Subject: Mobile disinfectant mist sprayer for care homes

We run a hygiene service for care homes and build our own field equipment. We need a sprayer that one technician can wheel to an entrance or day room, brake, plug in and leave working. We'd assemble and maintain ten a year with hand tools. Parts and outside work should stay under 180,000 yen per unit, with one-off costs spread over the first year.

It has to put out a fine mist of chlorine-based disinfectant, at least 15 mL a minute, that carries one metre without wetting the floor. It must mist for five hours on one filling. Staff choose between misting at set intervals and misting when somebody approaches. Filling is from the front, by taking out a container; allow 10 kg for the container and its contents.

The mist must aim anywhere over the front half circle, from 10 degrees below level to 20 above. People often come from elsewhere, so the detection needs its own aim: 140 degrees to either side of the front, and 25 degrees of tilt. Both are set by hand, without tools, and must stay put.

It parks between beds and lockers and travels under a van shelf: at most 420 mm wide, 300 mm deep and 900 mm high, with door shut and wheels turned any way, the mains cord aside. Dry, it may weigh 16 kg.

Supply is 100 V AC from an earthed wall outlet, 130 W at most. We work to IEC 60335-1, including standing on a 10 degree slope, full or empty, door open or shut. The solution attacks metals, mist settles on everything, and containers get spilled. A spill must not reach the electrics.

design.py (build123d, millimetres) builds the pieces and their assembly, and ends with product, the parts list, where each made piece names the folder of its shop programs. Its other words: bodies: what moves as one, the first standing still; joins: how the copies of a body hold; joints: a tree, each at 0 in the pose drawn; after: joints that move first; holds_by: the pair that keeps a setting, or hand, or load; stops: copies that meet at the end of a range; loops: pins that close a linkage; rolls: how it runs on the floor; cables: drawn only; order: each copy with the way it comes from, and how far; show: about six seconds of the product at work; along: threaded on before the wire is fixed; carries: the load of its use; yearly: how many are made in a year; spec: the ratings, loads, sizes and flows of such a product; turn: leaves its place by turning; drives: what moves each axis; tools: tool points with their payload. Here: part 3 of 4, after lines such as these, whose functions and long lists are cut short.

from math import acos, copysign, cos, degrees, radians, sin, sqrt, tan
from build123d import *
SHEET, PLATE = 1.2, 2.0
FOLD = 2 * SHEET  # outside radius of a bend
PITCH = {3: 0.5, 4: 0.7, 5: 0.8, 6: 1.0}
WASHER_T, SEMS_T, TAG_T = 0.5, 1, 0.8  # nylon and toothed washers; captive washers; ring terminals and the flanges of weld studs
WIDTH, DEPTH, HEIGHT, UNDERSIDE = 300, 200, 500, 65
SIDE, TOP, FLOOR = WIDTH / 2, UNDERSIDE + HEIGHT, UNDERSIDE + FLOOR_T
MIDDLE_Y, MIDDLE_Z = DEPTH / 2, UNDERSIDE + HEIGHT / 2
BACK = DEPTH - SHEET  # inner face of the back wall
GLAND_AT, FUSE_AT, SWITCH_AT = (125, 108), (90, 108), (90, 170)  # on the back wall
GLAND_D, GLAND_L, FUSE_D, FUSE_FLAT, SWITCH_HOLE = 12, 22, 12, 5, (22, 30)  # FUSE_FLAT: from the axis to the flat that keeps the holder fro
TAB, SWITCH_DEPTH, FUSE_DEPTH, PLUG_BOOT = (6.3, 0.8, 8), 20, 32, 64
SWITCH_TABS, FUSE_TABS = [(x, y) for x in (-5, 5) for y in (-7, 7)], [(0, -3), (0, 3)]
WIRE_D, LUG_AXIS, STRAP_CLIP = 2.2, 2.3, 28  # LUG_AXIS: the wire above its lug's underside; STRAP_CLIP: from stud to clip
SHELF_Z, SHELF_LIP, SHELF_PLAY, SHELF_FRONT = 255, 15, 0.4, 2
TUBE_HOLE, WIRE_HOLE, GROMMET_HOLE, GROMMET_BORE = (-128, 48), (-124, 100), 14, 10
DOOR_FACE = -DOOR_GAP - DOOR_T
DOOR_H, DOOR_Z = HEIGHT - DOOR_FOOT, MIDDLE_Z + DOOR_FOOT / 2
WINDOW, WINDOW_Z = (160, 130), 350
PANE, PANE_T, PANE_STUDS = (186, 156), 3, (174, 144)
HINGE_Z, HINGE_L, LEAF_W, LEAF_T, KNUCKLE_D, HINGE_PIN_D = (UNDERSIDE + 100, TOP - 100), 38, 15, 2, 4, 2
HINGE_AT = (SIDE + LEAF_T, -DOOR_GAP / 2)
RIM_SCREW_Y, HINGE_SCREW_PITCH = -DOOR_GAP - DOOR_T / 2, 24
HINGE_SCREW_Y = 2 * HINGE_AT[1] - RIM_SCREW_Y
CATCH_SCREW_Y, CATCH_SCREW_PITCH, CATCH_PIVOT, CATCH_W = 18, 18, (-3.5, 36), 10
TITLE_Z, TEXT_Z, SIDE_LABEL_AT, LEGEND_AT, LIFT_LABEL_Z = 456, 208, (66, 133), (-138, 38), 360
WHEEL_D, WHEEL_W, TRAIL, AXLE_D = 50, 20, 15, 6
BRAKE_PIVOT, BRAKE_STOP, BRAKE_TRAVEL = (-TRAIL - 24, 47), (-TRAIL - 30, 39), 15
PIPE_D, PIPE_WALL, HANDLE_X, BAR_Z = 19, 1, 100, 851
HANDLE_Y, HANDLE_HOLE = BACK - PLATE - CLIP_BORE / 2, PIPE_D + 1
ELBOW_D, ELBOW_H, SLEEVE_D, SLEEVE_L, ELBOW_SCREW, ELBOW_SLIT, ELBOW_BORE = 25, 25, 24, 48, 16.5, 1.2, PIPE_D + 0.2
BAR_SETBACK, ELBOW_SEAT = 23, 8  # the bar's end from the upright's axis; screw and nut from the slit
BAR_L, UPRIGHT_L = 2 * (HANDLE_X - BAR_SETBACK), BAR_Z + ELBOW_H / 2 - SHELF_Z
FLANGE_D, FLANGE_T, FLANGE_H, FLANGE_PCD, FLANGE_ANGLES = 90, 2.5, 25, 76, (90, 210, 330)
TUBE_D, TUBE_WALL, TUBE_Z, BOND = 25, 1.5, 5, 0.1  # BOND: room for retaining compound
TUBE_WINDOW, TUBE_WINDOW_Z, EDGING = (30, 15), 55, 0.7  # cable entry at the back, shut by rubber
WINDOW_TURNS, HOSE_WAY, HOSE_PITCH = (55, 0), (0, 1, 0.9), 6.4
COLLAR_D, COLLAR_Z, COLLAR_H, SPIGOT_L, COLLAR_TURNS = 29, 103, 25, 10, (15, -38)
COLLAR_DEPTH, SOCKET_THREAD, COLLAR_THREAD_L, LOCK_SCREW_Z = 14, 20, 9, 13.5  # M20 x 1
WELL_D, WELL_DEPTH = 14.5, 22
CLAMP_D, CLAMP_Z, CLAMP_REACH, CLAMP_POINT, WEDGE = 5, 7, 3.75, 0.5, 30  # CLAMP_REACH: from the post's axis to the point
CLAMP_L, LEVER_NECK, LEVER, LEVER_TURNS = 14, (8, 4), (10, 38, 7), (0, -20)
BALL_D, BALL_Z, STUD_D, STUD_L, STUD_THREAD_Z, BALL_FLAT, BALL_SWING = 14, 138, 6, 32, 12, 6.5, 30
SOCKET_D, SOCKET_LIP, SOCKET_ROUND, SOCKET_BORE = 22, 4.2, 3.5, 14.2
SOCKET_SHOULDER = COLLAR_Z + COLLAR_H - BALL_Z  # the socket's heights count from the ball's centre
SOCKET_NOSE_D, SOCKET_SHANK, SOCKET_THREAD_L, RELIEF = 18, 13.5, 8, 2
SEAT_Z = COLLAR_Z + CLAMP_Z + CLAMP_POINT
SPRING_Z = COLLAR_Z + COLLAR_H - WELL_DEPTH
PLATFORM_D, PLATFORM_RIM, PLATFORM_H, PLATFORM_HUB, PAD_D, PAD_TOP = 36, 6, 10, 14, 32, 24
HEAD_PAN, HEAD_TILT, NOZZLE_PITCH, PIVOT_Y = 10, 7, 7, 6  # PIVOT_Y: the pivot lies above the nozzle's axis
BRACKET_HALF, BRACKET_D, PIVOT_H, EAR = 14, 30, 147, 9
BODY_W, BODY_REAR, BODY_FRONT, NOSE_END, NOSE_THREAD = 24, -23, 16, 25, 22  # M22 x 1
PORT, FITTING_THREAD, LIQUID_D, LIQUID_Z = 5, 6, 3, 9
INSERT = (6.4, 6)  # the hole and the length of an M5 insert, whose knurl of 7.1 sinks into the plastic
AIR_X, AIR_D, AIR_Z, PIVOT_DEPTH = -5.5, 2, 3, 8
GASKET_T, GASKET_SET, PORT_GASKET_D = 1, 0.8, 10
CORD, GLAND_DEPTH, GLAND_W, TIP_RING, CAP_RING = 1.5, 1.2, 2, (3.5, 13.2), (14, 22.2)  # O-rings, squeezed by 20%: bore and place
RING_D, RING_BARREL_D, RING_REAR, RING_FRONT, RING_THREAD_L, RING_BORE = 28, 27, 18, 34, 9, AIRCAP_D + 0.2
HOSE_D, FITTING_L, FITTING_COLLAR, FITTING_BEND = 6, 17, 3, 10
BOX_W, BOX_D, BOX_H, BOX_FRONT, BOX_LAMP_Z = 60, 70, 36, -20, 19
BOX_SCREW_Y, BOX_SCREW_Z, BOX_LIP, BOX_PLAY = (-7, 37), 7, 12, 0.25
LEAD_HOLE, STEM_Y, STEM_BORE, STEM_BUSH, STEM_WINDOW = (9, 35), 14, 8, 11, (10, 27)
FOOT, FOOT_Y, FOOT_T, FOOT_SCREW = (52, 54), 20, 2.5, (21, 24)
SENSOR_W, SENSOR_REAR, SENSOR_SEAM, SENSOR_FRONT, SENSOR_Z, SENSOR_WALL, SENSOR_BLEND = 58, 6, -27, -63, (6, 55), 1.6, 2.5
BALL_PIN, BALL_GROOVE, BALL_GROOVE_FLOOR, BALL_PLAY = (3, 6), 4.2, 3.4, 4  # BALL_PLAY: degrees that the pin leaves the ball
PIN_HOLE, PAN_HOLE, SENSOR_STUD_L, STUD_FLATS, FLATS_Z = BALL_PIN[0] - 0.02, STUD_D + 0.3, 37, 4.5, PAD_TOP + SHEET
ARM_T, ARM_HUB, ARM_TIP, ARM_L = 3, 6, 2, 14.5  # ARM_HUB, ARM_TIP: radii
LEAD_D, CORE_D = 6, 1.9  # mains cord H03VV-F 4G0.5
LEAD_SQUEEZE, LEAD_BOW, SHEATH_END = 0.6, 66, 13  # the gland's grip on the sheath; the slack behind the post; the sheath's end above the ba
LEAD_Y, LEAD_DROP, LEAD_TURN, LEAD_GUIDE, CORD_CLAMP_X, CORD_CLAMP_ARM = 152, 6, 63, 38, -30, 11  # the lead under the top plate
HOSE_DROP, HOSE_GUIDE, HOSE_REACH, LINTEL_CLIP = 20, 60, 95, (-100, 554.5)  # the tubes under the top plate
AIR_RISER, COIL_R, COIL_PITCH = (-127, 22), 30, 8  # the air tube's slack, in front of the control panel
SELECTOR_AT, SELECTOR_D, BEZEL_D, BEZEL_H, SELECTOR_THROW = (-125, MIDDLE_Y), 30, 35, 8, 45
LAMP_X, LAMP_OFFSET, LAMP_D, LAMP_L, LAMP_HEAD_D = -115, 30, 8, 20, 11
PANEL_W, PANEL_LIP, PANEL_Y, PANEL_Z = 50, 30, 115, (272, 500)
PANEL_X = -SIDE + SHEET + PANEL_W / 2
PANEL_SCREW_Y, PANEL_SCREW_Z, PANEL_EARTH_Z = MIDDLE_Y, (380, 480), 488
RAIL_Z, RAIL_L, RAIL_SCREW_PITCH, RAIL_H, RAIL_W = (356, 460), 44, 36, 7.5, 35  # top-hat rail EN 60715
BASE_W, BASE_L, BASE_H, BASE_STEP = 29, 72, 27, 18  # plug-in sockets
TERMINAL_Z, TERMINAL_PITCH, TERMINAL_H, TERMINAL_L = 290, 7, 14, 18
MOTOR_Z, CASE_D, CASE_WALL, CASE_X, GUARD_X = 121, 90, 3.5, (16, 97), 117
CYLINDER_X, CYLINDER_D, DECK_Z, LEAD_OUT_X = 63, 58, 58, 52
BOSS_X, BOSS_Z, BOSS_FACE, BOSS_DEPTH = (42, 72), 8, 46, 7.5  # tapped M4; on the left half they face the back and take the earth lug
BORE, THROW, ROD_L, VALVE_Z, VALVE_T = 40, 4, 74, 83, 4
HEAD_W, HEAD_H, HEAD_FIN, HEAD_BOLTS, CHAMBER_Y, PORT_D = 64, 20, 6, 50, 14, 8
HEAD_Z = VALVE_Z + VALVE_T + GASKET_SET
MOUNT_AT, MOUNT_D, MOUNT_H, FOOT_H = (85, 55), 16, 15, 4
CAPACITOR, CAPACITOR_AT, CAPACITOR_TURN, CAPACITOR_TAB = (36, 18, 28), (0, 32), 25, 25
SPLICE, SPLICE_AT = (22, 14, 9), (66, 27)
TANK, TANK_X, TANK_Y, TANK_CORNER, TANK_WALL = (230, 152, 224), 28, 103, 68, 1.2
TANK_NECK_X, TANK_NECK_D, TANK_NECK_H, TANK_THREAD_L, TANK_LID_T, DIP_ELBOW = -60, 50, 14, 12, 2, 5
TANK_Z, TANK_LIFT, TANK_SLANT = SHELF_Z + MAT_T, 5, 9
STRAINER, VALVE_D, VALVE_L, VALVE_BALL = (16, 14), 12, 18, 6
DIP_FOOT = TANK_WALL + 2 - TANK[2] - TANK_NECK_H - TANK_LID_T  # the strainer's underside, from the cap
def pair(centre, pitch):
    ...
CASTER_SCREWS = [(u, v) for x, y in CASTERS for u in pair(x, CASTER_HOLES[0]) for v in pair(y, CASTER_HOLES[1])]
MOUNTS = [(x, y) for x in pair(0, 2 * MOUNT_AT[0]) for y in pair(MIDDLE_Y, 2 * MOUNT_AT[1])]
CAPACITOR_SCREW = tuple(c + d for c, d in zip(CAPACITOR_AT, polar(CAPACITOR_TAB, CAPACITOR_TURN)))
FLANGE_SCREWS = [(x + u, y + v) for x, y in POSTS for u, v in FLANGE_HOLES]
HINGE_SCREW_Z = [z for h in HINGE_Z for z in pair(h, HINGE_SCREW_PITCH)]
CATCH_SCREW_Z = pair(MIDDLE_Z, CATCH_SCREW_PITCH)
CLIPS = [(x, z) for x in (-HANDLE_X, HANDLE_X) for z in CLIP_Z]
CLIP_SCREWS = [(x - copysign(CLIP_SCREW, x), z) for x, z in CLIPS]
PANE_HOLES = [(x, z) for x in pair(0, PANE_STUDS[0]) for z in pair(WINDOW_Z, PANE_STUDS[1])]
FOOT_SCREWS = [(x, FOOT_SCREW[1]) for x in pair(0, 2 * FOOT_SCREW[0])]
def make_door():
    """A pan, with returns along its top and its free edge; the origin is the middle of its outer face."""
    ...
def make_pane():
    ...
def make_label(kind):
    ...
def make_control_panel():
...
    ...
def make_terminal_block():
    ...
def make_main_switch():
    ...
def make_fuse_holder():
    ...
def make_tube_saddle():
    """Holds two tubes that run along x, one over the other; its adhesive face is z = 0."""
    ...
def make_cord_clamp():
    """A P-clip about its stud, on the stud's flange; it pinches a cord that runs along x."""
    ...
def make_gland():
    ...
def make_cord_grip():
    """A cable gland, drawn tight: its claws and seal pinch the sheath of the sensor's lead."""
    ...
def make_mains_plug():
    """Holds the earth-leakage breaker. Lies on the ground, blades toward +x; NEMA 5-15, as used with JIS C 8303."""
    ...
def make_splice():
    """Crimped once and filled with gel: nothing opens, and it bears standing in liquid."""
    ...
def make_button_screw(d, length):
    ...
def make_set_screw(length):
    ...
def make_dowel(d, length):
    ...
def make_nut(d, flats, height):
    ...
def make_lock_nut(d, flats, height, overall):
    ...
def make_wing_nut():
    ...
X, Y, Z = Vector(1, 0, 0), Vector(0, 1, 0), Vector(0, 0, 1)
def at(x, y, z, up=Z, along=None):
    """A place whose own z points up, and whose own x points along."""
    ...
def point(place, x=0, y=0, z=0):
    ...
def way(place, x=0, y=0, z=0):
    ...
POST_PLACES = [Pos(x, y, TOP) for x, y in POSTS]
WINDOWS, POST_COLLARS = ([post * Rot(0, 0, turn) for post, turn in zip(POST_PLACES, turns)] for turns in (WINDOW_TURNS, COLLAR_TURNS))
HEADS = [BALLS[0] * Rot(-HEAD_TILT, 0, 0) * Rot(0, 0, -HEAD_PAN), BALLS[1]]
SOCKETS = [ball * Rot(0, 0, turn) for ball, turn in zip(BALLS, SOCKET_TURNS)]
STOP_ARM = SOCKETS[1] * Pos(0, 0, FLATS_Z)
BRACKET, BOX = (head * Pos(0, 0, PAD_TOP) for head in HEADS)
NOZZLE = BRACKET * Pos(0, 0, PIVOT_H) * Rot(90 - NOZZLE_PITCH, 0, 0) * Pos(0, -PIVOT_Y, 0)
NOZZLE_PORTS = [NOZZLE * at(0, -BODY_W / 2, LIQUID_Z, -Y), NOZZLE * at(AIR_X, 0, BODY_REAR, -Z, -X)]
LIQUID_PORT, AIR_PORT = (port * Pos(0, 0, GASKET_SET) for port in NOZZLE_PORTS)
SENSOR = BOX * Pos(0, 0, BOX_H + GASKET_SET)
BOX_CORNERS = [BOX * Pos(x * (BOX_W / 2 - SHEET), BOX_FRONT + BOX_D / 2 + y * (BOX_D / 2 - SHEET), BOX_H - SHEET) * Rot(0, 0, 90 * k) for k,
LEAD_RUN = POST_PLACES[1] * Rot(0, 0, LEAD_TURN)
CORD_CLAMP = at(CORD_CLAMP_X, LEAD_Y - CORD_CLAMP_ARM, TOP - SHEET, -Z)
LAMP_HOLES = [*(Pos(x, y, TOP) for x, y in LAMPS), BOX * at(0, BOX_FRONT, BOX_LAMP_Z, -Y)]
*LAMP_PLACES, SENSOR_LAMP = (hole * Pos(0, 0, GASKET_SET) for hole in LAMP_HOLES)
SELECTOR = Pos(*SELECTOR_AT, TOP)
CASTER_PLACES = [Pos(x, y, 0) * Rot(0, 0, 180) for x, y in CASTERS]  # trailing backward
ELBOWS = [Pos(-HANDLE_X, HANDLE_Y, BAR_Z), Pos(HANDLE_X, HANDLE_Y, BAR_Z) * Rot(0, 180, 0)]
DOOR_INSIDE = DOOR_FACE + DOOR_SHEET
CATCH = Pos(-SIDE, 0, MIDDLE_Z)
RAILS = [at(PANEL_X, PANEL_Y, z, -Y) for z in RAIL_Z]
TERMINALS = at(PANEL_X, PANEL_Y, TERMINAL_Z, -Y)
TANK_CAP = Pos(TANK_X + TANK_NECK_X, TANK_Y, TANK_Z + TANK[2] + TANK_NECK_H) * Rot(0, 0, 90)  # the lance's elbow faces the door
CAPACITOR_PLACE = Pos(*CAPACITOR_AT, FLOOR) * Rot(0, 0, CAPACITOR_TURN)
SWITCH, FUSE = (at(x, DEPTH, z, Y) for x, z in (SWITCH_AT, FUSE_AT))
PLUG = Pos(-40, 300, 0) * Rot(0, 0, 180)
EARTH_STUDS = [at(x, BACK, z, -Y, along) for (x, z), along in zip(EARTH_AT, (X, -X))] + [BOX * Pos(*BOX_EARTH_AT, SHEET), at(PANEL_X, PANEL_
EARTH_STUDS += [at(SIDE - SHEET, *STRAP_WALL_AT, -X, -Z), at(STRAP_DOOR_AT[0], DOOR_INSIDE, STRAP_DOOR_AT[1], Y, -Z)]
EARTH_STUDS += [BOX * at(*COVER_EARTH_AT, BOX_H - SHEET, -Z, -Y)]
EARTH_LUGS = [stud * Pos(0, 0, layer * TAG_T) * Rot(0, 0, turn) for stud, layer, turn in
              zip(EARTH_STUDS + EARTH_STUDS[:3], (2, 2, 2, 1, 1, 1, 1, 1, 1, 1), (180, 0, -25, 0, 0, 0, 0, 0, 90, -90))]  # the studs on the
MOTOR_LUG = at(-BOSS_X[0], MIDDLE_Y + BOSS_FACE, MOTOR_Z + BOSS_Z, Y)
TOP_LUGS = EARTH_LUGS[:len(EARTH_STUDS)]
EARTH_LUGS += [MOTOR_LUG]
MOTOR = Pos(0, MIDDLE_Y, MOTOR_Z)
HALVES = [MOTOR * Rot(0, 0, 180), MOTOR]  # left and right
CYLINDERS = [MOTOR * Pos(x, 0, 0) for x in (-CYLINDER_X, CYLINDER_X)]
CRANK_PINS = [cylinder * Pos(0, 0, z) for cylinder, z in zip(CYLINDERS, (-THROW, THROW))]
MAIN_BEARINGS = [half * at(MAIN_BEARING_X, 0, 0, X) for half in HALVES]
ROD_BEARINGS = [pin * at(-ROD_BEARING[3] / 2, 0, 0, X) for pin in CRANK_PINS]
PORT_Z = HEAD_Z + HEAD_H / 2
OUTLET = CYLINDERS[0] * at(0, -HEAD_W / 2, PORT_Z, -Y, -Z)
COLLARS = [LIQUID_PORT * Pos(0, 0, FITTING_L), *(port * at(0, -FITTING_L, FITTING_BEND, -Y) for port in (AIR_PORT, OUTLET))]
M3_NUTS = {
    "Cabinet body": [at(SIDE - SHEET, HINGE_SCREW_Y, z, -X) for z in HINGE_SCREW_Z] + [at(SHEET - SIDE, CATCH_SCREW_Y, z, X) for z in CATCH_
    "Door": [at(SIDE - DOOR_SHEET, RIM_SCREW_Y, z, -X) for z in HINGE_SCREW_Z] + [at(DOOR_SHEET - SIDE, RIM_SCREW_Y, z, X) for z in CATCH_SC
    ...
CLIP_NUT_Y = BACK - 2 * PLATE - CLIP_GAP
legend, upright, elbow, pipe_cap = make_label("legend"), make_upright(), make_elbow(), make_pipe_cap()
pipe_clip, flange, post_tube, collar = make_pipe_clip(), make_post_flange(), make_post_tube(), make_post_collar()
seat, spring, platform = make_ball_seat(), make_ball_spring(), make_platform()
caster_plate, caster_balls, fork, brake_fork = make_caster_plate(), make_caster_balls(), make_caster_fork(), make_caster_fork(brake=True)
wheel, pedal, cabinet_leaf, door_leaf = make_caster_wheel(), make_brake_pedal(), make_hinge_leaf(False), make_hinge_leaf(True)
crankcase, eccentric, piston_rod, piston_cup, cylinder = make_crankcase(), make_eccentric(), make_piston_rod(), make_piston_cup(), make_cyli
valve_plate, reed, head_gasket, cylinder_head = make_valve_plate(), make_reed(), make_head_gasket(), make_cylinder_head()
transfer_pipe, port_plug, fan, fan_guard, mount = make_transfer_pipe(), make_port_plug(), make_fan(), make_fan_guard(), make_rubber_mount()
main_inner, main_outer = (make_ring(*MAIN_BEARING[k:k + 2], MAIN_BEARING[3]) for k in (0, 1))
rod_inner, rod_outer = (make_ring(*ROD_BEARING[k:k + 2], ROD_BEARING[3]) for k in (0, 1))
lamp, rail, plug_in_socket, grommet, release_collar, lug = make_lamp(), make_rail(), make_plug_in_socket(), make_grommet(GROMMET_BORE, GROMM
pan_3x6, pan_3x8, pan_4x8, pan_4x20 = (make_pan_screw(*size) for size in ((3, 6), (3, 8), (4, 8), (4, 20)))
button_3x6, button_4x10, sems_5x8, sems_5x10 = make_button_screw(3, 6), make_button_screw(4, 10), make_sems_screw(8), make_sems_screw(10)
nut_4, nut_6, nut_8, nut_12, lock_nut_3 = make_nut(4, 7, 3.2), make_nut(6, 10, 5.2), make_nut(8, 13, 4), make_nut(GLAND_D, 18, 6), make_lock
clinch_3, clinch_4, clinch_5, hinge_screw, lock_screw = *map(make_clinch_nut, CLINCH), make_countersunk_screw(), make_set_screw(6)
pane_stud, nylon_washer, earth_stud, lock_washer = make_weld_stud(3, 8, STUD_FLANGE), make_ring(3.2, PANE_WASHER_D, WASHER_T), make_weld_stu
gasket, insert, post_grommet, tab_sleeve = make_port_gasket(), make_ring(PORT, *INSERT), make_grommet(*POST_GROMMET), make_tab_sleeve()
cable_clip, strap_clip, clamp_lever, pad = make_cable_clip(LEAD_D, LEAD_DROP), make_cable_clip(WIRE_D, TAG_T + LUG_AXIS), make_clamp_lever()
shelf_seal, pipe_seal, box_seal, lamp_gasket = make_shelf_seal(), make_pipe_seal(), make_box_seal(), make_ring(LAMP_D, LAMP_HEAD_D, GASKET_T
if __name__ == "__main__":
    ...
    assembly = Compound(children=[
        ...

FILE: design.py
        *[at(x, y, TOP - SHEET, -Z) * clinch_4 for x, y in FLANGE_SCREWS],  # Clinch nut M4
        *[at(x, CLIP_NUT_Y, z, -Y) * clinch_4 for x, z in CLIP_SCREWS],  # Clinch nut M4
        *[Pos(*hole, SHELF_Z) * grommet for hole in (TUBE_HOLE, WIRE_HOLE)],  # Grommet
        at(SIDE, *SIDE_LABEL_AT, X) * make_label("side"),  # Side label-1
        at(0, DEPTH, LIFT_LABEL_Z, Y, -X) * make_label("lift"),  # Lift label-1
        *[Pos(LEGEND_AT[0], y, TOP) * legend for y in pair(MIDDLE_Y, 2 * LEGEND_AT[1])],  # Legend label

        Pos(0, DOOR_FACE, DOOR_Z) * make_door(),  # Door-1
        at(0, DOOR_INSIDE, WINDOW_Z, Y) * make_pane(),  # Pane-1
        *[at(x, DOOR_INSIDE, z, Y) * pane_stud for x, z in PANE_HOLES],  # Pane stud
        *[at(x, DOOR_INSIDE + PANE_T, z, Y) * nylon_washer for x, z in PANE_HOLES],  # Pane washer
        *[at(x, DOOR_INSIDE + PANE_T + WASHER_T, z, Y) * lock_nut_3 for x, z in PANE_HOLES],  # Pane nut
        at(0, DOOR_FACE, TITLE_Z, -Y) * make_label("title"),  # Title label-1
        at(0, DOOR_FACE, TEXT_Z, -Y) * make_label("text"),  # Text label-1
        *[Pos(*HINGE_AT, z) * cabinet_leaf for z in HINGE_Z],  # Hinge cabinet leaf
        *[Pos(*HINGE_AT, z) * door_leaf for z in HINGE_Z],  # Hinge door leaf
        *[at(SIDE + LEAF_T, y, z, X) * hinge_screw for y in (HINGE_SCREW_Y, RIM_SCREW_Y) for z in HINGE_SCREW_Z],  # Hinge screw
        CATCH * make_catch_base(),  # Catch base-1
        CATCH * Pos(*CATCH_PIVOT) * make_catch_lever(),  # Catch lever-1
        CATCH * make_catch_keeper(),  # Catch keeper-1
        *[at(-SIDE - SHEET, y, z, -X) * pan_3x6 for y in (CATCH_SCREW_Y, RIM_SCREW_Y) for z in CATCH_SCREW_Z],  # Catch screw

        *[place * caster_plate for place in CASTER_PLACES],  # Caster plate
        *[place * caster_balls for place in CASTER_PLACES],  # Caster balls
        *[place * fork for place in CASTER_PLACES[:2]],  # Caster fork
        *[place * brake_fork for place in CASTER_PLACES[2:]],  # Caster brake fork
        *[place * Pos(0, -TRAIL, WHEEL_D / 2) * wheel for place in CASTER_PLACES],  # Caster wheel
        *[place * Pos(0, *BRAKE_PIVOT) * pedal for place in CASTER_PLACES[2:]],  # Brake pedal
        *[at(x, y, UNDERSIDE - PLATE, -Z) * sems_5x10 for x, y in CASTER_SCREWS],  # Caster screw
        *[Pos(x, y, FLOOR) * clinch_5 for x, y in CASTER_SCREWS],  # Clinch nut M5

        *[Pos(x, HANDLE_Y, SHELF_Z) * upright for x in (-HANDLE_X, HANDLE_X)],  # Upright
        *[Pos(x, HANDLE_Y, TOP) * pipe_seal for x in (-HANDLE_X, HANDLE_X)],  # Pipe seal
        at(-BAR_L / 2, HANDLE_Y, BAR_Z, X) * make_handle_bar(),  # Handle bar-1
        *[place * elbow for place in ELBOWS],  # Elbow
        *[place * at(ELBOW_SCREW, -ELBOW_SEAT, 0, -Y) * pan_4x20 for place in ELBOWS],  # Elbow screw
        *[place * at(ELBOW_SCREW, ELBOW_SEAT, 0, Y) * nut_4 for place in ELBOWS],  # Elbow nut
        *[Pos(x, HANDLE_Y, SHELF_Z + UPRIGHT_L) * pipe_cap for x in (-HANDLE_X, HANDLE_X)],  # Pipe cap
        *[Pos(x, HANDLE_Y, z) * Rot(0, 180 * (x > 0), 0) * pipe_clip for x, z in CLIPS],  # Pipe clip
        *[at(x, DEPTH, z, Y) * button_4x10 for x, z in CLIP_SCREWS],  # Clip screw

        *[post * post_grommet for post in POST_PLACES],  # Post grommet
        *[post * flange for post in POST_PLACES],  # Post flange
        *[Pos(x, y, TOP + FLANGE_T) * pan_4x8 for x, y in FLANGE_SCREWS],  # Flange screw
        *[post * Pos(0, 0, TUBE_Z) * post_tube for post in WINDOWS],  # Post tube
        WINDOWS[0] * Pos(0, 0, TUBE_WINDOW_Z) * make_window_grommet(HOSE_D, pair(0, HOSE_PITCH), HOSE_WAY),  # Window grommet-1
        WINDOWS[1] * Pos(0, 0, TUBE_WINDOW_Z) * make_window_grommet(LEAD_D, [0], Y),  # Lead grommet-1
        *[post * Pos(0, 0, COLLAR_Z) * collar for post in POST_COLLARS],  # Post collar
        *[post * at(0, -SOCKET_NOSE_D / 2 - 6, COLLAR_Z + LOCK_SCREW_Z, -Y) * lock_screw for post in POST_COLLARS],  # Lock screw
        *[post * at(0, CLAMP_REACH, COLLAR_Z + CLAMP_Z, Y) * Rot(0, 0, turn) * clamp_lever for post, turn in zip(POST_COLLARS, LEVER_TURNS)],  # Clamp lever
        *[post * Pos(0, 0, SPRING_Z) * spring for post in POST_PLACES],  # Ball spring
        *[post * Pos(0, 0, SEAT_Z) * seat for post in POST_PLACES],  # Ball seat
        SOCKETS[0] * make_ball_socket(),  # Ball socket-1
        HEADS[0] * make_ball_stud(),  # Ball stud-1
        SOCKETS[1] * make_sensor_socket(),  # Sensor socket-1
        SOCKETS[1] * make_sensor_stud(),  # Sensor stud-1
        *[place * Pos(0, 0, -GASKET_SET) * platform for place in (BRACKET, BOX)],  # Platform
        *[place * Pos(0, 0, -GASKET_T) * pad for place in (BRACKET, BOX)],  # Platform pad
        BRACKET * Pos(0, 0, PLATE) * nut_6,  # Head nut-1

        BRACKET * make_nozzle_bracket(),  # Nozzle bracket-1
        BRACKET * at(0, BRACKET_D / 2, PLATE, -Y) * make_bracket_web(),  # Bracket web-1
        NOZZLE * make_nozzle_body(),  # Nozzle body-1
        NOZZLE * Pos(0, 0, TIP_RING[1]) * make_o_ring(TIP_RING[0]),  # Tip gasket-1
        *[port * Pos(0, 0, GASKET_SET - GASKET_T) * gasket for port in NOZZLE_PORTS],  # Port gasket
        *[port * Pos(0, 0, -INSERT[1]) * insert for port in NOZZLE_PORTS],  # Port insert
        NOZZLE * Pos(0, 0, CAP_RING[1]) * make_o_ring(CAP_RING[0]),  # Cap gasket-1

        NOZZLE * make_liquid_tip(),  # Liquid tip-1
        NOZZLE * make_air_cap(),  # Air cap-1
        NOZZLE * make_nozzle_ring(),  # Nozzle ring-1
        NOZZLE * at(BODY_W / 2 - PIVOT_DEPTH + 16, PIVOT_Y, 0, X) * make_set_screw(16),  # Pivot stud-1
        NOZZLE * at(BRACKET_HALF, PIVOT_Y, 0, X) * make_ring(4.3, 9, 0.8),  # Pivot washer-1
        NOZZLE * at(BRACKET_HALF + 0.8, PIVOT_Y, 0, X, Vector(0, -1, 1)) * make_wing_nut(),  # Wing nut-1
        LIQUID_PORT * make_straight_fitting(),  # Liquid fitting-1
        AIR_PORT * make_elbow_fitting(PORT),  # Air fitting-1
        COLLARS[0] * release_collar,  # Liquid collar-1
        COLLARS[1] * release_collar,  # Air collar-1

        BOX * make_sensor_base(),  # Sensor base-1
        BOX * make_sensor_box(),  # Sensor box-1
        SOCKETS[1] * at(-SOCKET_D / 2, 0, 0, X) * make_dowel(*BALL_PIN),  # Ball pin-1
        STOP_ARM * make_stop_arm(),  # Stop arm-1
        STOP_ARM * Pos(0, 0, ARM_T) * make_lock_nut(STUD_D, 10, 5.2, 7),  # Sensor lock nut-1
        STOP_ARM * Pos(-ARM_L, 0, 0) * pane_stud,  # Stop stud-1
        BOX * at(*LEAD_HOLE, 0, -Z) * make_cord_grip(),  # Cord grip-1
        *[BOX * at(s * BOX_W / 2, y, BOX_SCREW_Z, s * X) * button_3x6 for s in (-1, 1) for y in BOX_SCREW_Y],  # Box screw
        *[corner * box_seal for corner in BOX_CORNERS],  # Box seal
        SENSOR * Pos(0, 0, -GASKET_T) * make_foot_gasket(),  # Foot gasket-1
        SENSOR * make_sensor_foot(),  # Sensor foot-1
        SENSOR * make_sensor_shell(front=True),  # Sensor front-1
        SENSOR * make_sensor_shell(front=False),  # Sensor rear-1
        SENSOR * make_sensor_lens(),  # Sensor lens-1
        SENSOR * make_sensor_board(),  # Sensor board-1
        *[SENSOR * Pos(x, y, FOOT_T) * pan_3x8 for x, y in FOOT_SCREWS],  # Sensor screw

        SELECTOR * make_selector_body(),  # Selector body-1
        SELECTOR * make_selector_knob(),  # Selector knob-1
        SELECTOR * Pos(0, 0, -SHEET - GASKET_T) * make_selector_gasket(),  # Selector gasket-1
        SELECTOR * make_selector_bezel(),  # Selector bezel-1
        *[place * lamp for place in (LAMP_PLACES[0], SENSOR_LAMP)],  # Green lamp
        LAMP_PLACES[1] * lamp,  # Red lamp-1
        *[hole * lamp_gasket for hole in LAMP_HOLES],  # Lamp gasket
        *[hole * at(0, 0, -SHEET, -Z) * nut_8 for hole in LAMP_HOLES],  # Lamp nut
        Pos(PANEL_X, PANEL_Y, 0) * make_control_panel(),  # Control panel-1
        *[at(-SIDE, PANEL_SCREW_Y, z, -X) * button_3x6 for z in PANEL_SCREW_Z],  # Panel screw
        *[place * rail for place in RAILS],  # Rail
        *[place * Pos(x, 0, 1) * pan_3x6 for place in RAILS for x in pair(0, RAIL_SCREW_PITCH)],  # Rail screw
        RAILS[0] * plug_in_socket,  # Timer socket-1
        RAILS[0] * Pos(0, 0, BASE_H) * make_plug_in((24, 32, 53), dials=2),  # Timer-1
        RAILS[1] * plug_in_socket,  # Relay socket-1
        RAILS[1] * Pos(0, 0, BASE_H) * make_plug_in((21.5, 28, 36)),  # Relay-1
        TERMINALS * make_terminal_block(),  # Terminal block-1
        *[TERMINALS * Pos(x, 0, 4) * pan_3x8 for x in pair(0, RAIL_SCREW_PITCH)],  # Terminal screw
        SWITCH * make_main_switch(),  # Main switch-1
        FUSE * make_fuse_holder(),  # Fuse holder-1
        *[SWITCH * Pos(x, y, -SWITCH_DEPTH) * tab_sleeve for x, y in SWITCH_TABS],  # Tab sleeve
        *[FUSE * Pos(x, y, -FUSE_DEPTH) * tab_sleeve for x, y in FUSE_TABS],  # Tab sleeve
        *[place * cable_clip for place in (LEAD_RUN * at(LEAD_GUIDE, 0, -SHEET, -Z), at(LINTEL_CLIP[0], SHEET, LINTEL_CLIP[1], Y))],  # Cable clip
        *[stud * Pos(STRAP_CLIP, 0, 0) * strap_clip for stud in EARTH_STUDS[4:6]],  # Strap clip
        WINDOWS[0] * at(-HOSE_GUIDE, -HOSE_D / 2, -SHEET, -Z) * make_tube_saddle(),  # Tube saddle-1
        CORD_CLAMP * earth_stud,  # Clamp stud-1
        CORD_CLAMP * Pos(0, 0, TAG_T) * make_cord_clamp(),  # Cord clamp-1
        CORD_CLAMP * Pos(0, 0, TAG_T + FOLD) * nut_4,  # Clamp nut-1
        at(FUSE_AT[0], BACK, FUSE_AT[1], -Y) * make_nut(FUSE_D, 18, 6),  # Fuse holder nut-1
        at(GLAND_AT[0], DEPTH, GLAND_AT[1], Y) * make_gland(),  # Cord gland-1
        *[place * nut_12 for place in (at(GLAND_AT[0], BACK, GLAND_AT[1], -Y), BOX * Pos(*LEAD_HOLE, SHEET))],  # Gland nut
        PLUG * make_mains_plug(),  # Mains plug-1
        *[place * earth_stud for place in EARTH_STUDS],  # Earth stud
        *[place * lug for place in EARTH_LUGS],  # Earth lug
        *[place * Pos(0, 0, TAG_T) * lock_washer for place in (*TOP_LUGS, MOTOR_LUG)],  # Earth washer
        *[place * Pos(0, 0, TAG_T + WASHER_T) * nut_4 for place in TOP_LUGS],  # Earth nut
        MOTOR_LUG * Pos(0, 0, TAG_T + WASHER_T) * pan_4x8,  # Earth screw-1

        MOTOR * make_stator(),  # Motor stator-1
        MOTOR * make_winding(),  # Motor winding-1
        MOTOR * make_rotor(),  # Motor rotor-1
        *[half * crankcase for half in HALVES],  # Crankcase
        *[place * main_inner for place in MAIN_BEARINGS],  # Main bearing inner
        *[place * main_outer for place in MAIN_BEARINGS],  # Main bearing outer
        *[place * eccentric for place in (CYLINDERS[0] * Rot(0, 180, 0), CYLINDERS[1])],  # Eccentric
        *[place * rod_inner for place in ROD_BEARINGS],  # Rod bearing inner
        *[place * rod_outer for place in ROD_BEARINGS],  # Rod bearing outer
        *[pin * piston_rod for pin in CRANK_PINS],  # Piston rod
        *[pin * Pos(0, 0, ROD_L) * piston_cup for pin in CRANK_PINS],  # Piston cup
        *[place * cylinder for place in CYLINDERS],  # Cylinder
        *[place * Pos(0, 0, VALVE_Z) * valve_plate for place in CYLINDERS],  # Valve plate
        *[place * Pos(0, y, z) * reed for place in CYLINDERS for y, z in ((10, VALVE_Z - 0.2), (-10, VALVE_Z + VALVE_T))],  # Reed valve
        *[place * Pos(0, 0, HEAD_Z - GASKET_T) * head_gasket for place in CYLINDERS],  # Head gasket
        *[half * Pos(CYLINDER_X, 0, HEAD_Z) * cylinder_head for half in HALVES],  # Cylinder head
        *[MOTOR * at(HEAD_W / 2 - CYLINDER_X - 8, y, PORT_Z, X) * transfer_pipe for y in pair(0, 2 * CHAMBER_Y)],  # Transfer pipe
        *[HALVES[0] * at(x, -y, z, -Y) * port_plug for x, y, z in ((CYLINDER_X, HEAD_W / 2, PORT_Z), (LEAD_OUT_X, CASE_D / 2, 0))],  # Port plug
        CYLINDERS[1] * at(0, -HEAD_W / 2, PORT_Z, -Y) * make_relief_valve(),  # Relief valve-1
        MOTOR * at(LEAD_OUT_X, CASE_WALL - CASE_D / 2, 0, -Y) * make_ring(PORT_D - 2, PORT_D, 14),  # Lead sleeve-1
        CYLINDERS[1] * at(0, HEAD_W / 2, PORT_Z, Y) * make_intake_filter(),  # Intake filter-1
        OUTLET * make_elbow_fitting(PORT_D),  # Outlet fitting-1
        COLLARS[2] * release_collar,  # Outlet collar-1
        *[half * at(CASE_X[1] + 2, 0, 0, X) * fan for half in HALVES],  # Fan
        *[half * at(CASE_X[1], 0, 0, X) * fan_guard for half in HALVES],  # Fan guard
        *[Pos(x, y, FLOOR) * mount for x, y in MOUNTS],  # Rubber mount
        *[Pos(x, y, FLOOR + MOUNT_H + FOOT_H) * sems_5x10 for x, y in MOUNTS],  # Foot screw
        *[at(x, y, UNDERSIDE, -Z) * sems_5x8 for x, y in MOUNTS],  # Mount screw
        Pos(*SPLICE_AT, FLOOR) * make_splice(),  # Splice-1
        CAPACITOR_PLACE * make_capacitor(),  # Capacitor-1
        at(*CAPACITOR_SCREW, UNDERSIDE, -Z) * make_button_screw(4, 12),  # Capacitor screw-1
        CAPACITOR_PLACE * Pos(CAPACITOR_TAB, 0, 2.5) * make_lock_nut(4, 7, 3.2, 5),  # Capacitor nut-1

        Pos(TANK_X, TANK_Y, TANK_Z) * make_container(),  # Container-1
        Pos(TANK_X, TANK_Y, TANK_Z) * make_container_label(),  # Container label-1
        TANK_CAP * make_container_cap(),  # Container cap-1
        TANK_CAP * Pos(0, 0, TANK_LID_T) * make_dip_tube(),  # Dip tube-1
        TANK_CAP * Pos(0, 0, TANK_LID_T + DIP_FOOT + STRAINER[1] + VALVE_BALL / sqrt(2)) * make_valve_ball(),  # Valve ball-1
        TANK_CAP * Pos(0, 0, TANK_LID_T + DIP_FOOT) * make_strainer(),  # Strainer-1
    ])


# ---------------------------------------------------------------- product
def c(name, *numbers):
    """The names of these copies of a piece."""
    return [f"{name}-{k}" for k in numbers or [1]]


def upto(name, last, first=1):
    return c(name, *range(first, last + 1))


def nuts_in(piece):
    counts = [len(places) for places in M3_NUTS.values()]
    k = list(M3_NUTS).index(piece)
    return upto("Clinch nut M3", sum(counts[:k + 1]), sum(counts[:k]) + 1)


def earth_set(k):
    return [f"Earth {name}-{k}" for name in ("stud", "lug", "washer", "nut")]


def made(name, material, finish, **more):
    return {name: {"folder": name.lower().replace(" ", "_"), "material": material, "finish": finish, **more}}


def unit(bought, parts):
    """The parts of a bought unit: name: (material, finish, grams, threads...)."""
    return {name: {"bought": bought, "material": material, "finish": finish, "grams": grams, **({"threads": threads} if threads else {})}
            for name, (material, finish, grams, *threads) in parts.items()}


def standard(**sizes):
    return {name.replace("_", " "): {"bought": size, **(A2 if size.startswith(("ISO", "DIN")) else {})} for name, size in sizes.items()}


def thread(male, d, pitch, start, end):
    start, end = ([0, 0, v] if isinstance(v, (int, float)) else list(v) for v in (start, end))
    return {"male": male, "d": d, "pitch": pitch, "from": start, "to": end}


def put(copies, source, travel=30):
    return {"put": copies, "from": list(source), "travel": travel}


def by(copies, *moves):
    return {"put": copies, "path": [list(move) for move in moves]}


def poured(copies):
    return {"put": copies, "in_place": "poured"}


def group(name, *steps):
    return {"group": name, "steps": list(steps)}


def first(*copies):
    return {"put": list(copies)}


def run(*corners, body="frame", radius=10):
    """Points of a cable that runs straight from corner to corner and rounds each with the radius."""
    corners = [Vector(*p) for p in corners]
    legs = [b - a for a, b in zip(corners, corners[1:])]
    points = [(corners[0], legs[0])]
    for corner, before, after in zip(corners[1:], legs, legs[1:]):
        setback = radius * tan(radians(before.get_angle(after)) / 2)
        for p, leg in ((corner - before.normalized() * setback, before), (corner + after.normalized() * setback, after)):
            if (p - points[-1][0]).dot(leg.normalized()) > 0.5:
                points.append((p, leg))
    if (corners[-1] - points[-1][0]).length > 0.5:
        points.append((corners[-1], legs[-1]))
    return [[body, [round(v, 2) for v in p], [round(v, 4) for v in leg.normalized()]] for p, leg in points]


def spot(body, place, position, direction):
    return [[body, point(place, *position), way(place, *Vector(*direction).normalized())]]


def wire(colour, *corners):
    """0.75 mm2 hook-up wire."""
    return {"d": WIRE_D, "finish": colour + " plastic", "through": run(*corners, radius=9)}


def core(colour, *corners, body="sensor head"):
    """A core of the sensor's lead, or a lead of its lamp."""
    return {"d": CORE_D, "finish": colour + " plastic", "through": run(*corners, body=body, radius=6)}


def lead(through):
    """The sensor's sheathed lead: live, neutral, output and earth."""
    return {"d": LEAD_D, "finish": "#e4e6de plastic", "through": through}


STEEL, WHITE = "steel DC01", "#f1f3ee paint"
A2 = {"material": "stainless steel 304", "finish": "stainless steel"}  # the mist would rust plated screws
COMPRESSOR = "twin-head oil-free piston compressor 100 V AC 120 W, 18 L/min at 0.2 MPa, capacitor motor with thermal cut-out, relief valve set at 0.25 MPa"
CASTER = "swivel plate caster 50 mm 30 kg, rear pair with brake"
WAY_X = [PANEL_X + TERMINAL_PITCH * (k - 1.5) for k in range(4)]  # live, neutral, neutral, motor
LANES = pair(PANEL_X, BASE_W + 9)  # wires pass the sockets inside the panel's channel, behind its flanges
WAY_Y, POLE_Y = PANEL_Y - TERMINAL_H / 2, PANEL_Y - 12
BLOCK_LOW, BLOCK_HIGH = pair(TERMINAL_Z, TERMINAL_L)
(TIMER_LOW, TIMER_HIGH), (RELAY_LOW, RELAY_HIGH) = (pair(z, BASE_L) for z in RAIL_Z)
CONTACT_Z, LAMP_END_Z, BREAKOUT = TOP - 44, TOP + GASKET_SET - LAMP_L, (GLAND_AT[0], 182, GLAND_AT[1])
FUSE_Y, SWITCH_Y, SPLICE_Z = DEPTH - FUSE_DEPTH - TAB[2], DEPTH - SWITCH_DEPTH - TAB[2], FLOOR + SPLICE[2] / 2
FEED_START, LEAD_FORK, BOX_FORK, BOARD_BACK = (108, 160, SWITCH_AT[1] + 7), (-86, 141, 530.5), point(BOX, *LEAD_HOLE, SHEATH_END), SENSOR_SEAM + 2.8


def round_the_motor(k, dx, dy, lane):
    """From the kth way of the terminal block down through the shelf's grommet, and round the compressor's left end."""
    x, y = WIRE_HOLE[0] + dx, WIRE_HOLE[1] + dy
    return ((WAY_X[k], WAY_Y, BLOCK_LOW), (WAY_X[k], WAY_Y, BLOCK_LOW - 6), (x, y, SHELF_Z + 7), (x, y, 200), (lane - 128, 58, 125), (lane - 112, 30 - lane, 80), (-62, 28 - lane, SPLICE_Z + lane / 2))


def to_winding(dx, dz):
    """In through the crankcase and its bearing wall to the end turns."""
    x, z = LEAD_OUT_X + dx, MOTOR_Z + dz
    return (x, 33, z), (x, MIDDLE_Y - 32 + dx, z), (CASE_X[0] + 14, MIDDLE_Y - 32 + 2 * dx, MOTOR_Z + 4 * dz)


def tail(k, length=13):
    """Straight out of the barrel of the kth earth lug."""
    return [point(EARTH_LUGS[k], 14 + run_out, 0, LUG_AXIS) for run_out in (0, length)]


def up_the_post(dx):
    """A tube from under the top plate, up the left post and out through its window."""
    return spot("frame", WINDOWS[0], (dx, -3, TUBE_WINDOW_Z - 29), (0, 0, 1)) + spot("frame", WINDOWS[0], (dx, TUBE_D / 2 - 1, TUBE_WINDOW_Z), HOSE_WAY)


def air_coil():
    """One turn of the air tube between timer and relay, which closes as the tube is drawn out to aim the nozzle."""
    centre = Pos(AIR_RISER[0], AIR_RISER[1] + COIL_R, sum(RAIL_Z) / 2)
    return [p for angle in range(0, 361, 90) for p in spot("frame", centre * Rot(-angle, 0, 0), (COIL_PITCH * angle / 360, -COIL_R, 0), (COIL_PITCH, 0, COIL_R * radians(360)))]


def over_the_container(dx):
    """A tube's corners from the left of the container's way out, through the saddle and into the left post."""
    z = -SHEET - HOSE_DROP - HOSE_PITCH / 2 - dx
    return [point(WINDOWS[0], x, -HOSE_D / 2, height) for x, height in ((dx - HOSE_REACH, z), (dx, z), (dx, 10))]


ROLLING = [f"{end} {side}" for end in ("front", "rear") for side in ("left", "right")]
FORKS = c("Caster fork", 1, 2) + c("Caster brake fork", 1, 2)
RELEASE = ("PP", "#3f62c4 plastic", 0.2)
COMPRESSOR_PARTS = {
    "Motor stator": ("steel", "aluminium", 850), "Motor winding": ("copper", "copper", 380), "Motor rotor": ("steel", "steel", 620),
    "Crankcase": ("aluminium", "#c4c7cc paint", 300, *(thread(False, 4, PITCH[4], (x, -BOSS_FACE, BOSS_Z), (x, BOSS_DEPTH - BOSS_FACE, BOSS_Z)) for x in BOSS_X)),
    "Main bearing inner": ("steel", "steel", 7), "Main bearing outer": ("steel", "steel", 15),
    "Eccentric": ("steel", "steel", 85), "Rod bearing inner": ("steel", "steel", 8), "Rod bearing outer": ("steel", "steel", 14),
    "Piston rod": ("aluminium", "aluminium", 48), "Piston cup": ("PTFE", "#4a3f36 plastic", 1.5), "Cylinder": ("aluminium", "#55585c paint", 50),
    "Valve plate": ("aluminium", "aluminium", 42), "Reed valve": ("stainless steel", "stainless steel", 0.3), "Head gasket": ("silicone", "#a8452c rubber", 2.5),
    "Cylinder head": ("aluminium", "#9a9da1 paint", 140), "Transfer pipe": ("aluminium", "aluminium", 5), "Port plug": ("brass", "brass", 6),
    "Relief valve": ("brass", "brass", 18), "Lead sleeve": ("silicone", "#7c3a34 rubber", 0.4),
    "Intake filter": ("PP", "black plastic", 8), "Outlet fitting": ("brass", "nickel", 12), "Outlet collar": RELEASE,
    "Fan": ("PP", "white plastic", 6), "Fan guard": ("PP", "#8d9094 plastic", 19),
}
SINGLE = ("Motor stator", "Motor winding", "Motor rotor", "Intake filter", "Outlet fitting", "Outlet collar", "Relief valve", "Lead sleeve")
COMPRESSOR_COPIES = [copy for name in COMPRESSOR_PARTS for copy in upto(name, 1 if name in SINGLE else 4 if name == "Reed valve" else 2)]
SENSOR_COPIES = ["Sensor foot-1", "Sensor front-1", "Sensor rear-1", "Sensor lens-1", "Sensor board-1"]
WINDOW_GROMMETS, SEALANT = ["Window grommet-1", "Lead grommet-1"], ("polyurethane", "#eef0ea rubber")
SOCKET_THREADS = [thread(True, SOCKET_THREAD, 1, SOCKET_SHOULDER - RELIEF, SOCKET_SHOULDER - SOCKET_THREAD_L)]
SPRAY, HEAD_UP, PIVOT_WAY = way(NOZZLE, z=1), way(BRACKET, z=1), way(NOZZLE, x=1)


def post_steps(k, stud, socket):
    back, head_up = way(POST_COLLARS[k - 1], y=1), way(HEADS[k - 1], z=1)
    return [group(f"post {k}", first(f"Post flange-{k}"), put(c("Post tube", k), Z), put([WINDOW_GROMMETS[k - 1]], way(WINDOWS[k - 1], y=1)), put(c("Post collar", k), Z),
                  put(c("Ball spring", k), Z), put(c("Ball seat", k), Z), put([stud], Z), put([socket], Z, 70), put(c("Lock screw", k), -Vector(back)),
                  put(c("Clamp lever", k), back), put(c("Platform", k), head_up), put(c("Platform pad", k), head_up)),
            put(c("Post grommet", k), Z), put([f"@post {k}"], Z), put(upto("Flange screw", 3 * k, 3 * k - 2), Z)]


def caster_steps(k):
    parts = [f"Caster plate-{k}", f"Caster balls-{k}", FORKS[k - 1], f"Caster wheel-{k}"] + ([f"Brake pedal-{k - 2}"] if k > 2 else [])
    screws = upto("Caster screw", 4 * k, 4 * k - 3)
    return [put(parts, -Z), by(screws[:2], (0, 0, -10), (-20, 0, 0), (0, 0, -60)), by(screws[2:], (0, 0, -10), (20, 0, 0), (0, 0, -60))]


product = {
    "name": "Mobile disinfectant mist sprayer",
    "yearly": 10,
    "pieces": {
        **made("Cabinet body", STEEL, WHITE), **made("Top plate", STEEL, WHITE), **made("Floor plate", STEEL, WHITE), **made("Shelf", STEEL, WHITE),
        **made("Shelf rim", "mild steel S235", WHITE), **made("Container mat", "rubber EPDM", "#d9dcd6 rubber"),
        **made("Door", STEEL, WHITE), **made("Pane", "acrylic", "clear"), **made("Control panel", STEEL, WHITE),
        **made("Title label", "PET", "#d5d9e6 plastic"), **made("Text label", "PET", "#d5d9e6 plastic"), **made("Side label", "PET", "#d5d9e6 plastic"), **made("Lift label", "PET", "#d5d9e6 plastic"),
        **made("Legend label", "PET", "#e2e5f0 plastic"),
        **made("Upright", "mild steel S235", WHITE), **made("Handle bar", "mild steel S235", WHITE), **made("Elbow", "PA12", "#eef0ea plastic"),
        **made("Pipe cap", "PA12", "#eef0ea plastic"), **made("Pipe clip", STEEL, WHITE),
        **made("Post flange", "aluminium 6061-T6", WHITE), **made("Post tube", "aluminium 6063-T6", "aluminium"),
        **made("Post collar", "aluminium 6061-T6", "aluminium", threads=[thread(False, SOCKET_THREAD, 1, COLLAR_H, COLLAR_H - COLLAR_THREAD_L),
                                                                      thread(False, 4, PITCH[4], (0, -COLLAR_D / 2, LOCK_SCREW_Z), (0, -SOCKET_NOSE_D / 2, LOCK_SCREW_Z)),
                                                                      thread(False, CLAMP_D, PITCH[CLAMP_D], (0, COLLAR_D / 2, CLAMP_Z), (0, WELL_D / 2, CLAMP_Z))]),
        **made("Ball socket", "brass C360", "chrome", threads=SOCKET_THREADS), **made("Sensor socket", "brass C360", "chrome", threads=SOCKET_THREADS),
        **made("Ball stud", "stainless steel 303", "stainless steel", threads=[thread(True, STUD_D, 1, STUD_THREAD_Z, STUD_L)]),
        **made("Sensor stud", "stainless steel 303", "stainless steel", threads=[thread(True, STUD_D, 1, STUD_THREAD_Z, SENSOR_STUD_L)]), **made("Stop arm", STEEL, "zinc steel"),
        **made("Ball seat", "brass C360", "brass"), **made("Ball spring", "stainless steel 304", "stainless steel"),
        **made("Platform", "aluminium 6061-T6", "aluminium", threads=[thread(False, STUD_D, 1, 0, -PLATFORM_H)]),
        **made("Nozzle bracket", STEEL, WHITE), **made("Bracket web", STEEL, WHITE),
        **made("Nozzle body", "PVC", "#e6eaec plastic", threads=[thread(True, NOSE_THREAD, 1, BODY_FRONT + RELIEF, NOSE_END), *(
            thread(False, d, PITCH[d], mouth, Vector(mouth) - Vector(out) * depth) for mouth, out, _, _, d, depth in NOZZLE_HOLES.values() if d)]),
        **made("Liquid tip", "stainless steel 316", "stainless steel"), **made("Air cap", "stainless steel 316", "stainless steel"),
        **made("Nozzle ring", "PVC", "#1d4fa8 plastic", threads=[thread(False, NOSE_THREAD, 1, RING_REAR, RING_REAR + RING_THREAD_L)]),
        **made("Port gasket", "rubber FKM", "black rubber"), **made("Foot gasket", "rubber EPDM", "#d9dcd6 rubber"), **made("Selector gasket", "rubber EPDM", "#d9dcd6 rubber"),
        **made("Sensor box", STEEL, WHITE), **made("Sensor base", STEEL, WHITE),

        **unit(COMPRESSOR, COMPRESSOR_PARTS),
        **unit("rubber anti-vibration mount 16 x 15, M5", {"Rubber mount": ("rubber NR", "black rubber", 9, thread(False, 5, 0.8, 0, 5.5), thread(False, 5, 0.8, MOUNT_H, MOUNT_H - 5.5))}),
        **unit("potted motor run capacitor 12 uF 250 V AC with flying leads", {"Capacitor": ("PP", "black plastic", 28)}),
        **unit(CASTER, {"Caster plate": ("steel", "zinc steel", 48), "Caster balls": ("steel", "steel", 4), "Caster fork": ("steel", "zinc steel", 52),
                        "Caster brake fork": ("steel", "zinc steel", 68), "Caster wheel": ("rubber", "black rubber", 40), "Brake pedal": ("steel", "zinc steel", 18)}),
        **unit("stainless butt hinge 38 x 30", {"Hinge cabinet leaf": ("stainless steel 304", "stainless steel", 11), "Hinge door leaf": ("stainless steel 304", "stainless steel", 8)}),
        **unit("stainless snap catch with spring", {"Catch base": ("stainless steel 304", "stainless steel", 11), "Catch lever": ("stainless steel 304", "stainless steel", 7)}),
        **unit("keeper for snap catch", {"Catch keeper": ("stainless steel 304", "stainless steel", 3)}),
        **unit("splash-proof passive infrared motion sensor 100 V AC 1 W, relay output", {
            "Sensor foot": ("ABS V0", "#eef0ea plastic", 12), "Sensor front": ("ABS V0", "#eef0ea plastic", 13), "Sensor rear": ("ABS V0", "#eef0ea plastic", 17),
            "Sensor lens": ("HDPE", "#8f9496 plastic", 1.3), "Sensor board": ("FR4", "green plastic", 22)}),
        **unit("clamping lever M5 x 14 with a cone point", {"Clamp lever": ("zinc", "aluminium", 19, thread(True, CLAMP_D, PITCH[CLAMP_D], 3.5, CLAMP_L))}),
        **unit("rubber washer 6 x 32 x 1", {"Platform pad": ("rubber EPDM", "black rubber", 0.9)}),
        **unit("splash-proof selector switch 30 mm, IP65, 3 positions with detent, 250 V 10 A", {
            "Selector body": ("PBT-GF30 V0", "#2a2c30 plastic", 70, thread(True, SELECTOR_D, 1.5, 0, BEZEL_H - 2)), "Selector knob": ("PBT-GF30 V0", "black plastic", 8)}),
        **unit("bezel ring M30 x 1.5 for selector", {"Selector bezel": ("zinc", "chrome", 12, thread(False, SELECTOR_D, 1.5, 0, BEZEL_H - 1.5))}),
        **unit("sealed green LED pilot lamp 8 mm, IP67, with flying leads, 100 V AC 0.3 W", {"Green lamp": ("PC", "#0f8a72 plastic", 3, thread(True, LAMP_D, 0.75, 0, 4 - LAMP_L))}),
        **unit("sealed red LED pilot lamp 8 mm, IP67, with flying leads, 100 V AC 0.3 W", {"Red lamp": ("PC", "#b3141f plastic", 3, thread(True, LAMP_D, 0.75, 0, 4 - LAMP_L))}),
        **unit("rubber sealing washer 8 x 11 x 1", {"Lamp gasket": ("rubber EPDM", "#d9dcd6 rubber", 0.05)}),
        **unit("top-hat rail 35 x 7.5, EN 60715", {"Rail": ("steel", "zinc steel", 15)}),
        **unit("plug-in repeat-cycle timer 100 V AC, contact 5 A, with rail socket", {"Timer socket": ("PBT-GF30 V0", "black plastic", 45), "Timer": ("PC V0", "#c9bfb2 plastic", 50)}),
        **unit("plug-in relay, coil 100 V AC, change-over contact 10 A, with rail socket", {"Relay socket": ("PBT-GF30 V0", "black plastic", 45), "Relay": ("PC V0", "#b4b6bc plastic", 35)}),
        **unit("finger-safe terminal block, 4 ways, the middle two bridged, 250 V 15 A", {"Terminal block": ("PA6 V0", "#e8e4d8 plastic", 18)}),
        **unit("two-pole rocker switch 250 V 10 A, snap-in", {"Main switch": ("PA6 V0", "black plastic", 14)}),
        **unit("panel fuse holder with slow fuse 5 x 20, 250 V 3 A", {"Fuse holder": ("PBT-GF30 V0", "black plastic", 8, thread(True, FUSE_D, 1, 0, -12))}),
        **unit("earthed mains plug 125 V 7 A with 15 mA earth-leakage breaker, on its 2 m cord of 3 x 0.75 mm2", {"Mains plug": ("PC V0", "#ecece6 plastic", 85)}),
        **unit("gel-filled crimp splice IP68, 2 poles, 250 V 10 A, on a self-adhesive base", {"Splice": ("PC V0", "#9c9a90 plastic", 4)}),
        **unit("ring terminal M4, 0.75 mm2", {"Earth lug": ("copper", "tin", 1)}),
        **unit("toothed lock washer M4, DIN 6797 A, stainless", {"Earth washer": ("stainless spring steel 301", "stainless steel", 0.1)}),
        **unit("rubber sleeve grommet 10 x 14, 5 high", {"Grommet": ("rubber EPDM", "black rubber", 1.1)}),

        **unit("rubber grommet 16 x 20", {"Post grommet": ("rubber EPDM", "black rubber", 0.8)}),
        **unit("oval membrane grommet 30 x 15 for a 1.5 wall, pierced for two 6 mm tubes", {"Window grommet": ("rubber EPDM", "black rubber", 1.3)}),
        **unit("oval membrane grommet 30 x 15 for a 1.5 wall, pierced for a 6 mm cord", {"Lead grommet": ("rubber EPDM", "black rubber", 1.4)}),
        **unit("self-adhesive cable clip for 6 mm cord", {"Cable clip": ("PA6 V0", "white plastic", 0.6)}),
        **unit("self-adhesive cable clip for 2 mm wire", {"Strap clip": ("PA6 V0", "white plastic", 0.4)}),
        **unit("self-adhesive stand-off saddle for two 6 mm tubes", {"Tube saddle": ("PA6 V0", "white plastic", 1.4)}),
        **unit("nylon P-clip for 6 mm cord", {"Cord clamp": ("PA6 V0", "white plastic", 0.7)}),
        **unit("polyurethane seam sealant, flat bead", {"Shelf seal": (*SEALANT, 2)}),
        **unit("polyurethane seam sealant, ring bead", {"Pipe seal": (*SEALANT, 0.3)}),
        **unit("polyurethane seam sealant, corner bead", {"Box seal": (*SEALANT, 0.4)}),
        **{name: {"bought": f"ORING {bore:g}x{CORD:g}", "material": "rubber FKM", "finish": "black rubber"} for name, (bore, _) in (("Tip gasket", TIP_RING), ("Cap gasket", CAP_RING))},
        **unit("heat-shrink sleeve for a 6.3 mm tab", {"Tab sleeve": ("PVC", "black plastic", 0.1)}),
        **unit("nylon cable gland M12 x 1.5 for 3.5 to 6.5 mm cord, IP68, with strain relief", {"Cord grip": ("PA6 V0", "#e4e6de plastic", 4, thread(True, GLAND_D, 1.5, 0, -8))}),
        **unit("knurled insert for plastics M5 x 6, for a 6.4 hole, stainless 316", {"Port insert": ("stainless steel 316", "stainless steel", 0.8, thread(False, PORT, 0.8, INSERT[1], 0))}),
        **unit("stainless push-in fitting M5, 6 mm tube", {"Liquid fitting": ("stainless steel 316", "stainless steel", 9, thread(True, PORT, 0.8, 0, -FITTING_THREAD)), "Liquid collar": RELEASE}),
        **unit("push-in elbow M5, 6 mm tube", {"Air fitting": ("brass", "nickel", 10, thread(True, PORT, 0.8, 0, -FITTING_THREAD)), "Air collar": RELEASE}),
        **unit("HDPE container 6.5 L for disinfectant, with its label", {
            "Container label": ("PET", "#d5d9e6 plastic", 4),
            "Container": ("HDPE", "#e6e8dc plastic", 245, thread(True, TANK_NECK_D, 4, (TANK_NECK_X, 0, TANK[2] + TANK_NECK_H - TANK_THREAD_L), (TANK_NECK_X, 0, TANK[2] + TANK_NECK_H)))}),
        **unit("PP suction lance with 100-mesh strainer, foot valve, push-in elbow and vented 50 mm screw cap", {
            "Container cap": ("PP", "white plastic", 10, thread(False, TANK_NECK_D, 4, -TANK_THREAD_L, 0)), "Dip tube": ("PP", "#d9dcd8 plastic", 11),
            "Valve ball": ("PTFE", "white plastic", 0.2), "Strainer": ("PP", "#d9dcd8 plastic", 0.7)}),
        **unit("nylon washer 3.2 x 8 x 0.5", {"Pane washer": ("PA6", "white plastic", 0.025)}),
        **unit("weld stud M3 x 8, ISO 13918", {"Pane stud": ("mild steel S235", "steel", 0.5, thread(True, 3, 0.5, 0.8, 8))}),
        **unit("plain weld pin 3 x 8, ISO 13918 UT", {"Stop stud": ("mild steel S235", "steel", 0.5)}),
        **unit("earthing weld stud M4 x 8 with 9 mm flange", {"Earth stud": ("mild steel S235", "steel", 1.1, thread(True, 4, 0.7, 0.8, 8))}),
        **unit("weld stud M4 x 8 with 9 mm flange", {"Clamp stud": ("mild steel S235", "steel", 1.1, thread(True, 4, 0.7, 0.8, 8))}),
        **unit("pan head screw M5 x 8 with captive lock washer, A2", {"Mount screw": (*A2.values(), 2.9, thread(True, 5, 0.8, 0, SEMS_T - 8))}),
        **unit("pan head screw M5 x 10 with captive lock washer, A2", {name: (*A2.values(), 3.2, thread(True, 5, 0.8, 0, SEMS_T - 10)) for name in ("Caster screw", "Foot screw")}),
        **standard(Clinch_nut_M3="CLINCH M3", Clinch_nut_M4="CLINCH M4", Clinch_nut_M5="CLINCH M5", Shelf_screw="ISO7380 M3x6", Panel_screw="ISO7380 M3x6", Box_screw="ISO7380 M3x6",
                   Pane_nut="ISO10511 M3", Hinge_screw="ISO10642 M3x6", Catch_screw="ISO7045 M3x6",
                   Elbow_screw="ISO7045 M4x20", Elbow_nut="ISO4032 M4", Clip_screw="ISO7380 M4x10", Flange_screw="ISO7045 M4x8",
                   Lock_screw="ISO4026 M4x6", Head_nut="ISO4032 M6", Sensor_lock_nut="ISO7040 M6", Pivot_stud="ISO4026 M4x16", Pivot_washer="ISO7089 M4",
                   Wing_nut="DIN315 M4", Sensor_screw="ISO7045 M3x8", Lamp_nut="ISO4035 M8x0.75", Rail_screw="ISO7045 M3x6", Terminal_screw="ISO7045 M3x8",
                   Fuse_holder_nut="ISO4035 M12x1", Cord_gland="GLAND M12", Gland_nut="ISO4035 M12x1.5", Earth_nut="ISO4032 M4",
                   Capacitor_screw="ISO7380 M4x12", Capacitor_nut="ISO10511 M4", Earth_screw="ISO7045 M4x8", Clamp_nut="ISO4032 M4", Ball_pin="ISO2338 3x6"),
    },
    "bodies": {
        "frame": ["Cabinet body-1"],
        "door": ["Door-1", "Pane-1", *upto("Pane stud", 4), *upto("Pane washer", 4), *upto("Pane nut", 4), "Title label-1", "Text label-1", *nuts_in("Door"),
                 *upto("Hinge door leaf", 2), *upto("Hinge screw", 8, 5), "Catch keeper-1", *c("Catch screw", 3, 4), *earth_set(6), "Strap clip-2"],
        "catch": ["Catch lever-1"],
        "selector": ["Selector knob-1"],
        "nozzle head": ["Ball stud-1", "Platform-1", "Platform pad-1", "Head nut-1", "Nozzle bracket-1", "Bracket web-1"],
        "nozzle": ["Nozzle body-1", "Tip gasket-1", "Cap gasket-1", "Liquid tip-1", "Air cap-1", "Nozzle ring-1", "Pivot stud-1", "Pivot washer-1", "Wing nut-1",
                   "Liquid fitting-1", "Air fitting-1", "Liquid collar-1", "Air collar-1", *upto("Port insert", 2), *upto("Port gasket", 2)],
        "sensor ball": ["Sensor stud-1", "Platform-2", "Platform pad-2", "Stop arm-1", "Sensor lock nut-1"],
        "sensor head": ["Sensor base-1", "Sensor box-1", "Stop stud-1", "Gland nut-2", *nuts_in("Sensor base"), *nuts_in("Sensor box"),
                        *upto("Box screw", 4), *SENSOR_COPIES, *upto("Sensor screw", 2), "Green lamp-2", "Lamp gasket-3", "Lamp nut-3", "Cord grip-1", *earth_set(3),
                        *earth_set(7), "Earth lug-10", "Foot gasket-1", *upto("Box seal", 4)],
        "crank": ["Motor rotor-1", *(copy for name in ("Main bearing inner", "Eccentric", "Rod bearing inner", "Fan") for copy in upto(name, 2))],
        **{f"{side} piston": [f"Piston rod-{k}", f"Piston cup-{k}", f"Rod bearing outer-{k}"] for k, side in ((1, "left"), (2, "right"))},
        **{f"{name} fork": [FORKS[k]] for k, name in enumerate(ROLLING)},
        **{f"{name} wheel": [f"Caster wheel-{k + 1}"] for k, name in enumerate(ROLLING)},
        **{f"{name} pedal": [f"Brake pedal-{k + 1}"] for k, name in enumerate(ROLLING[2:])},
    },
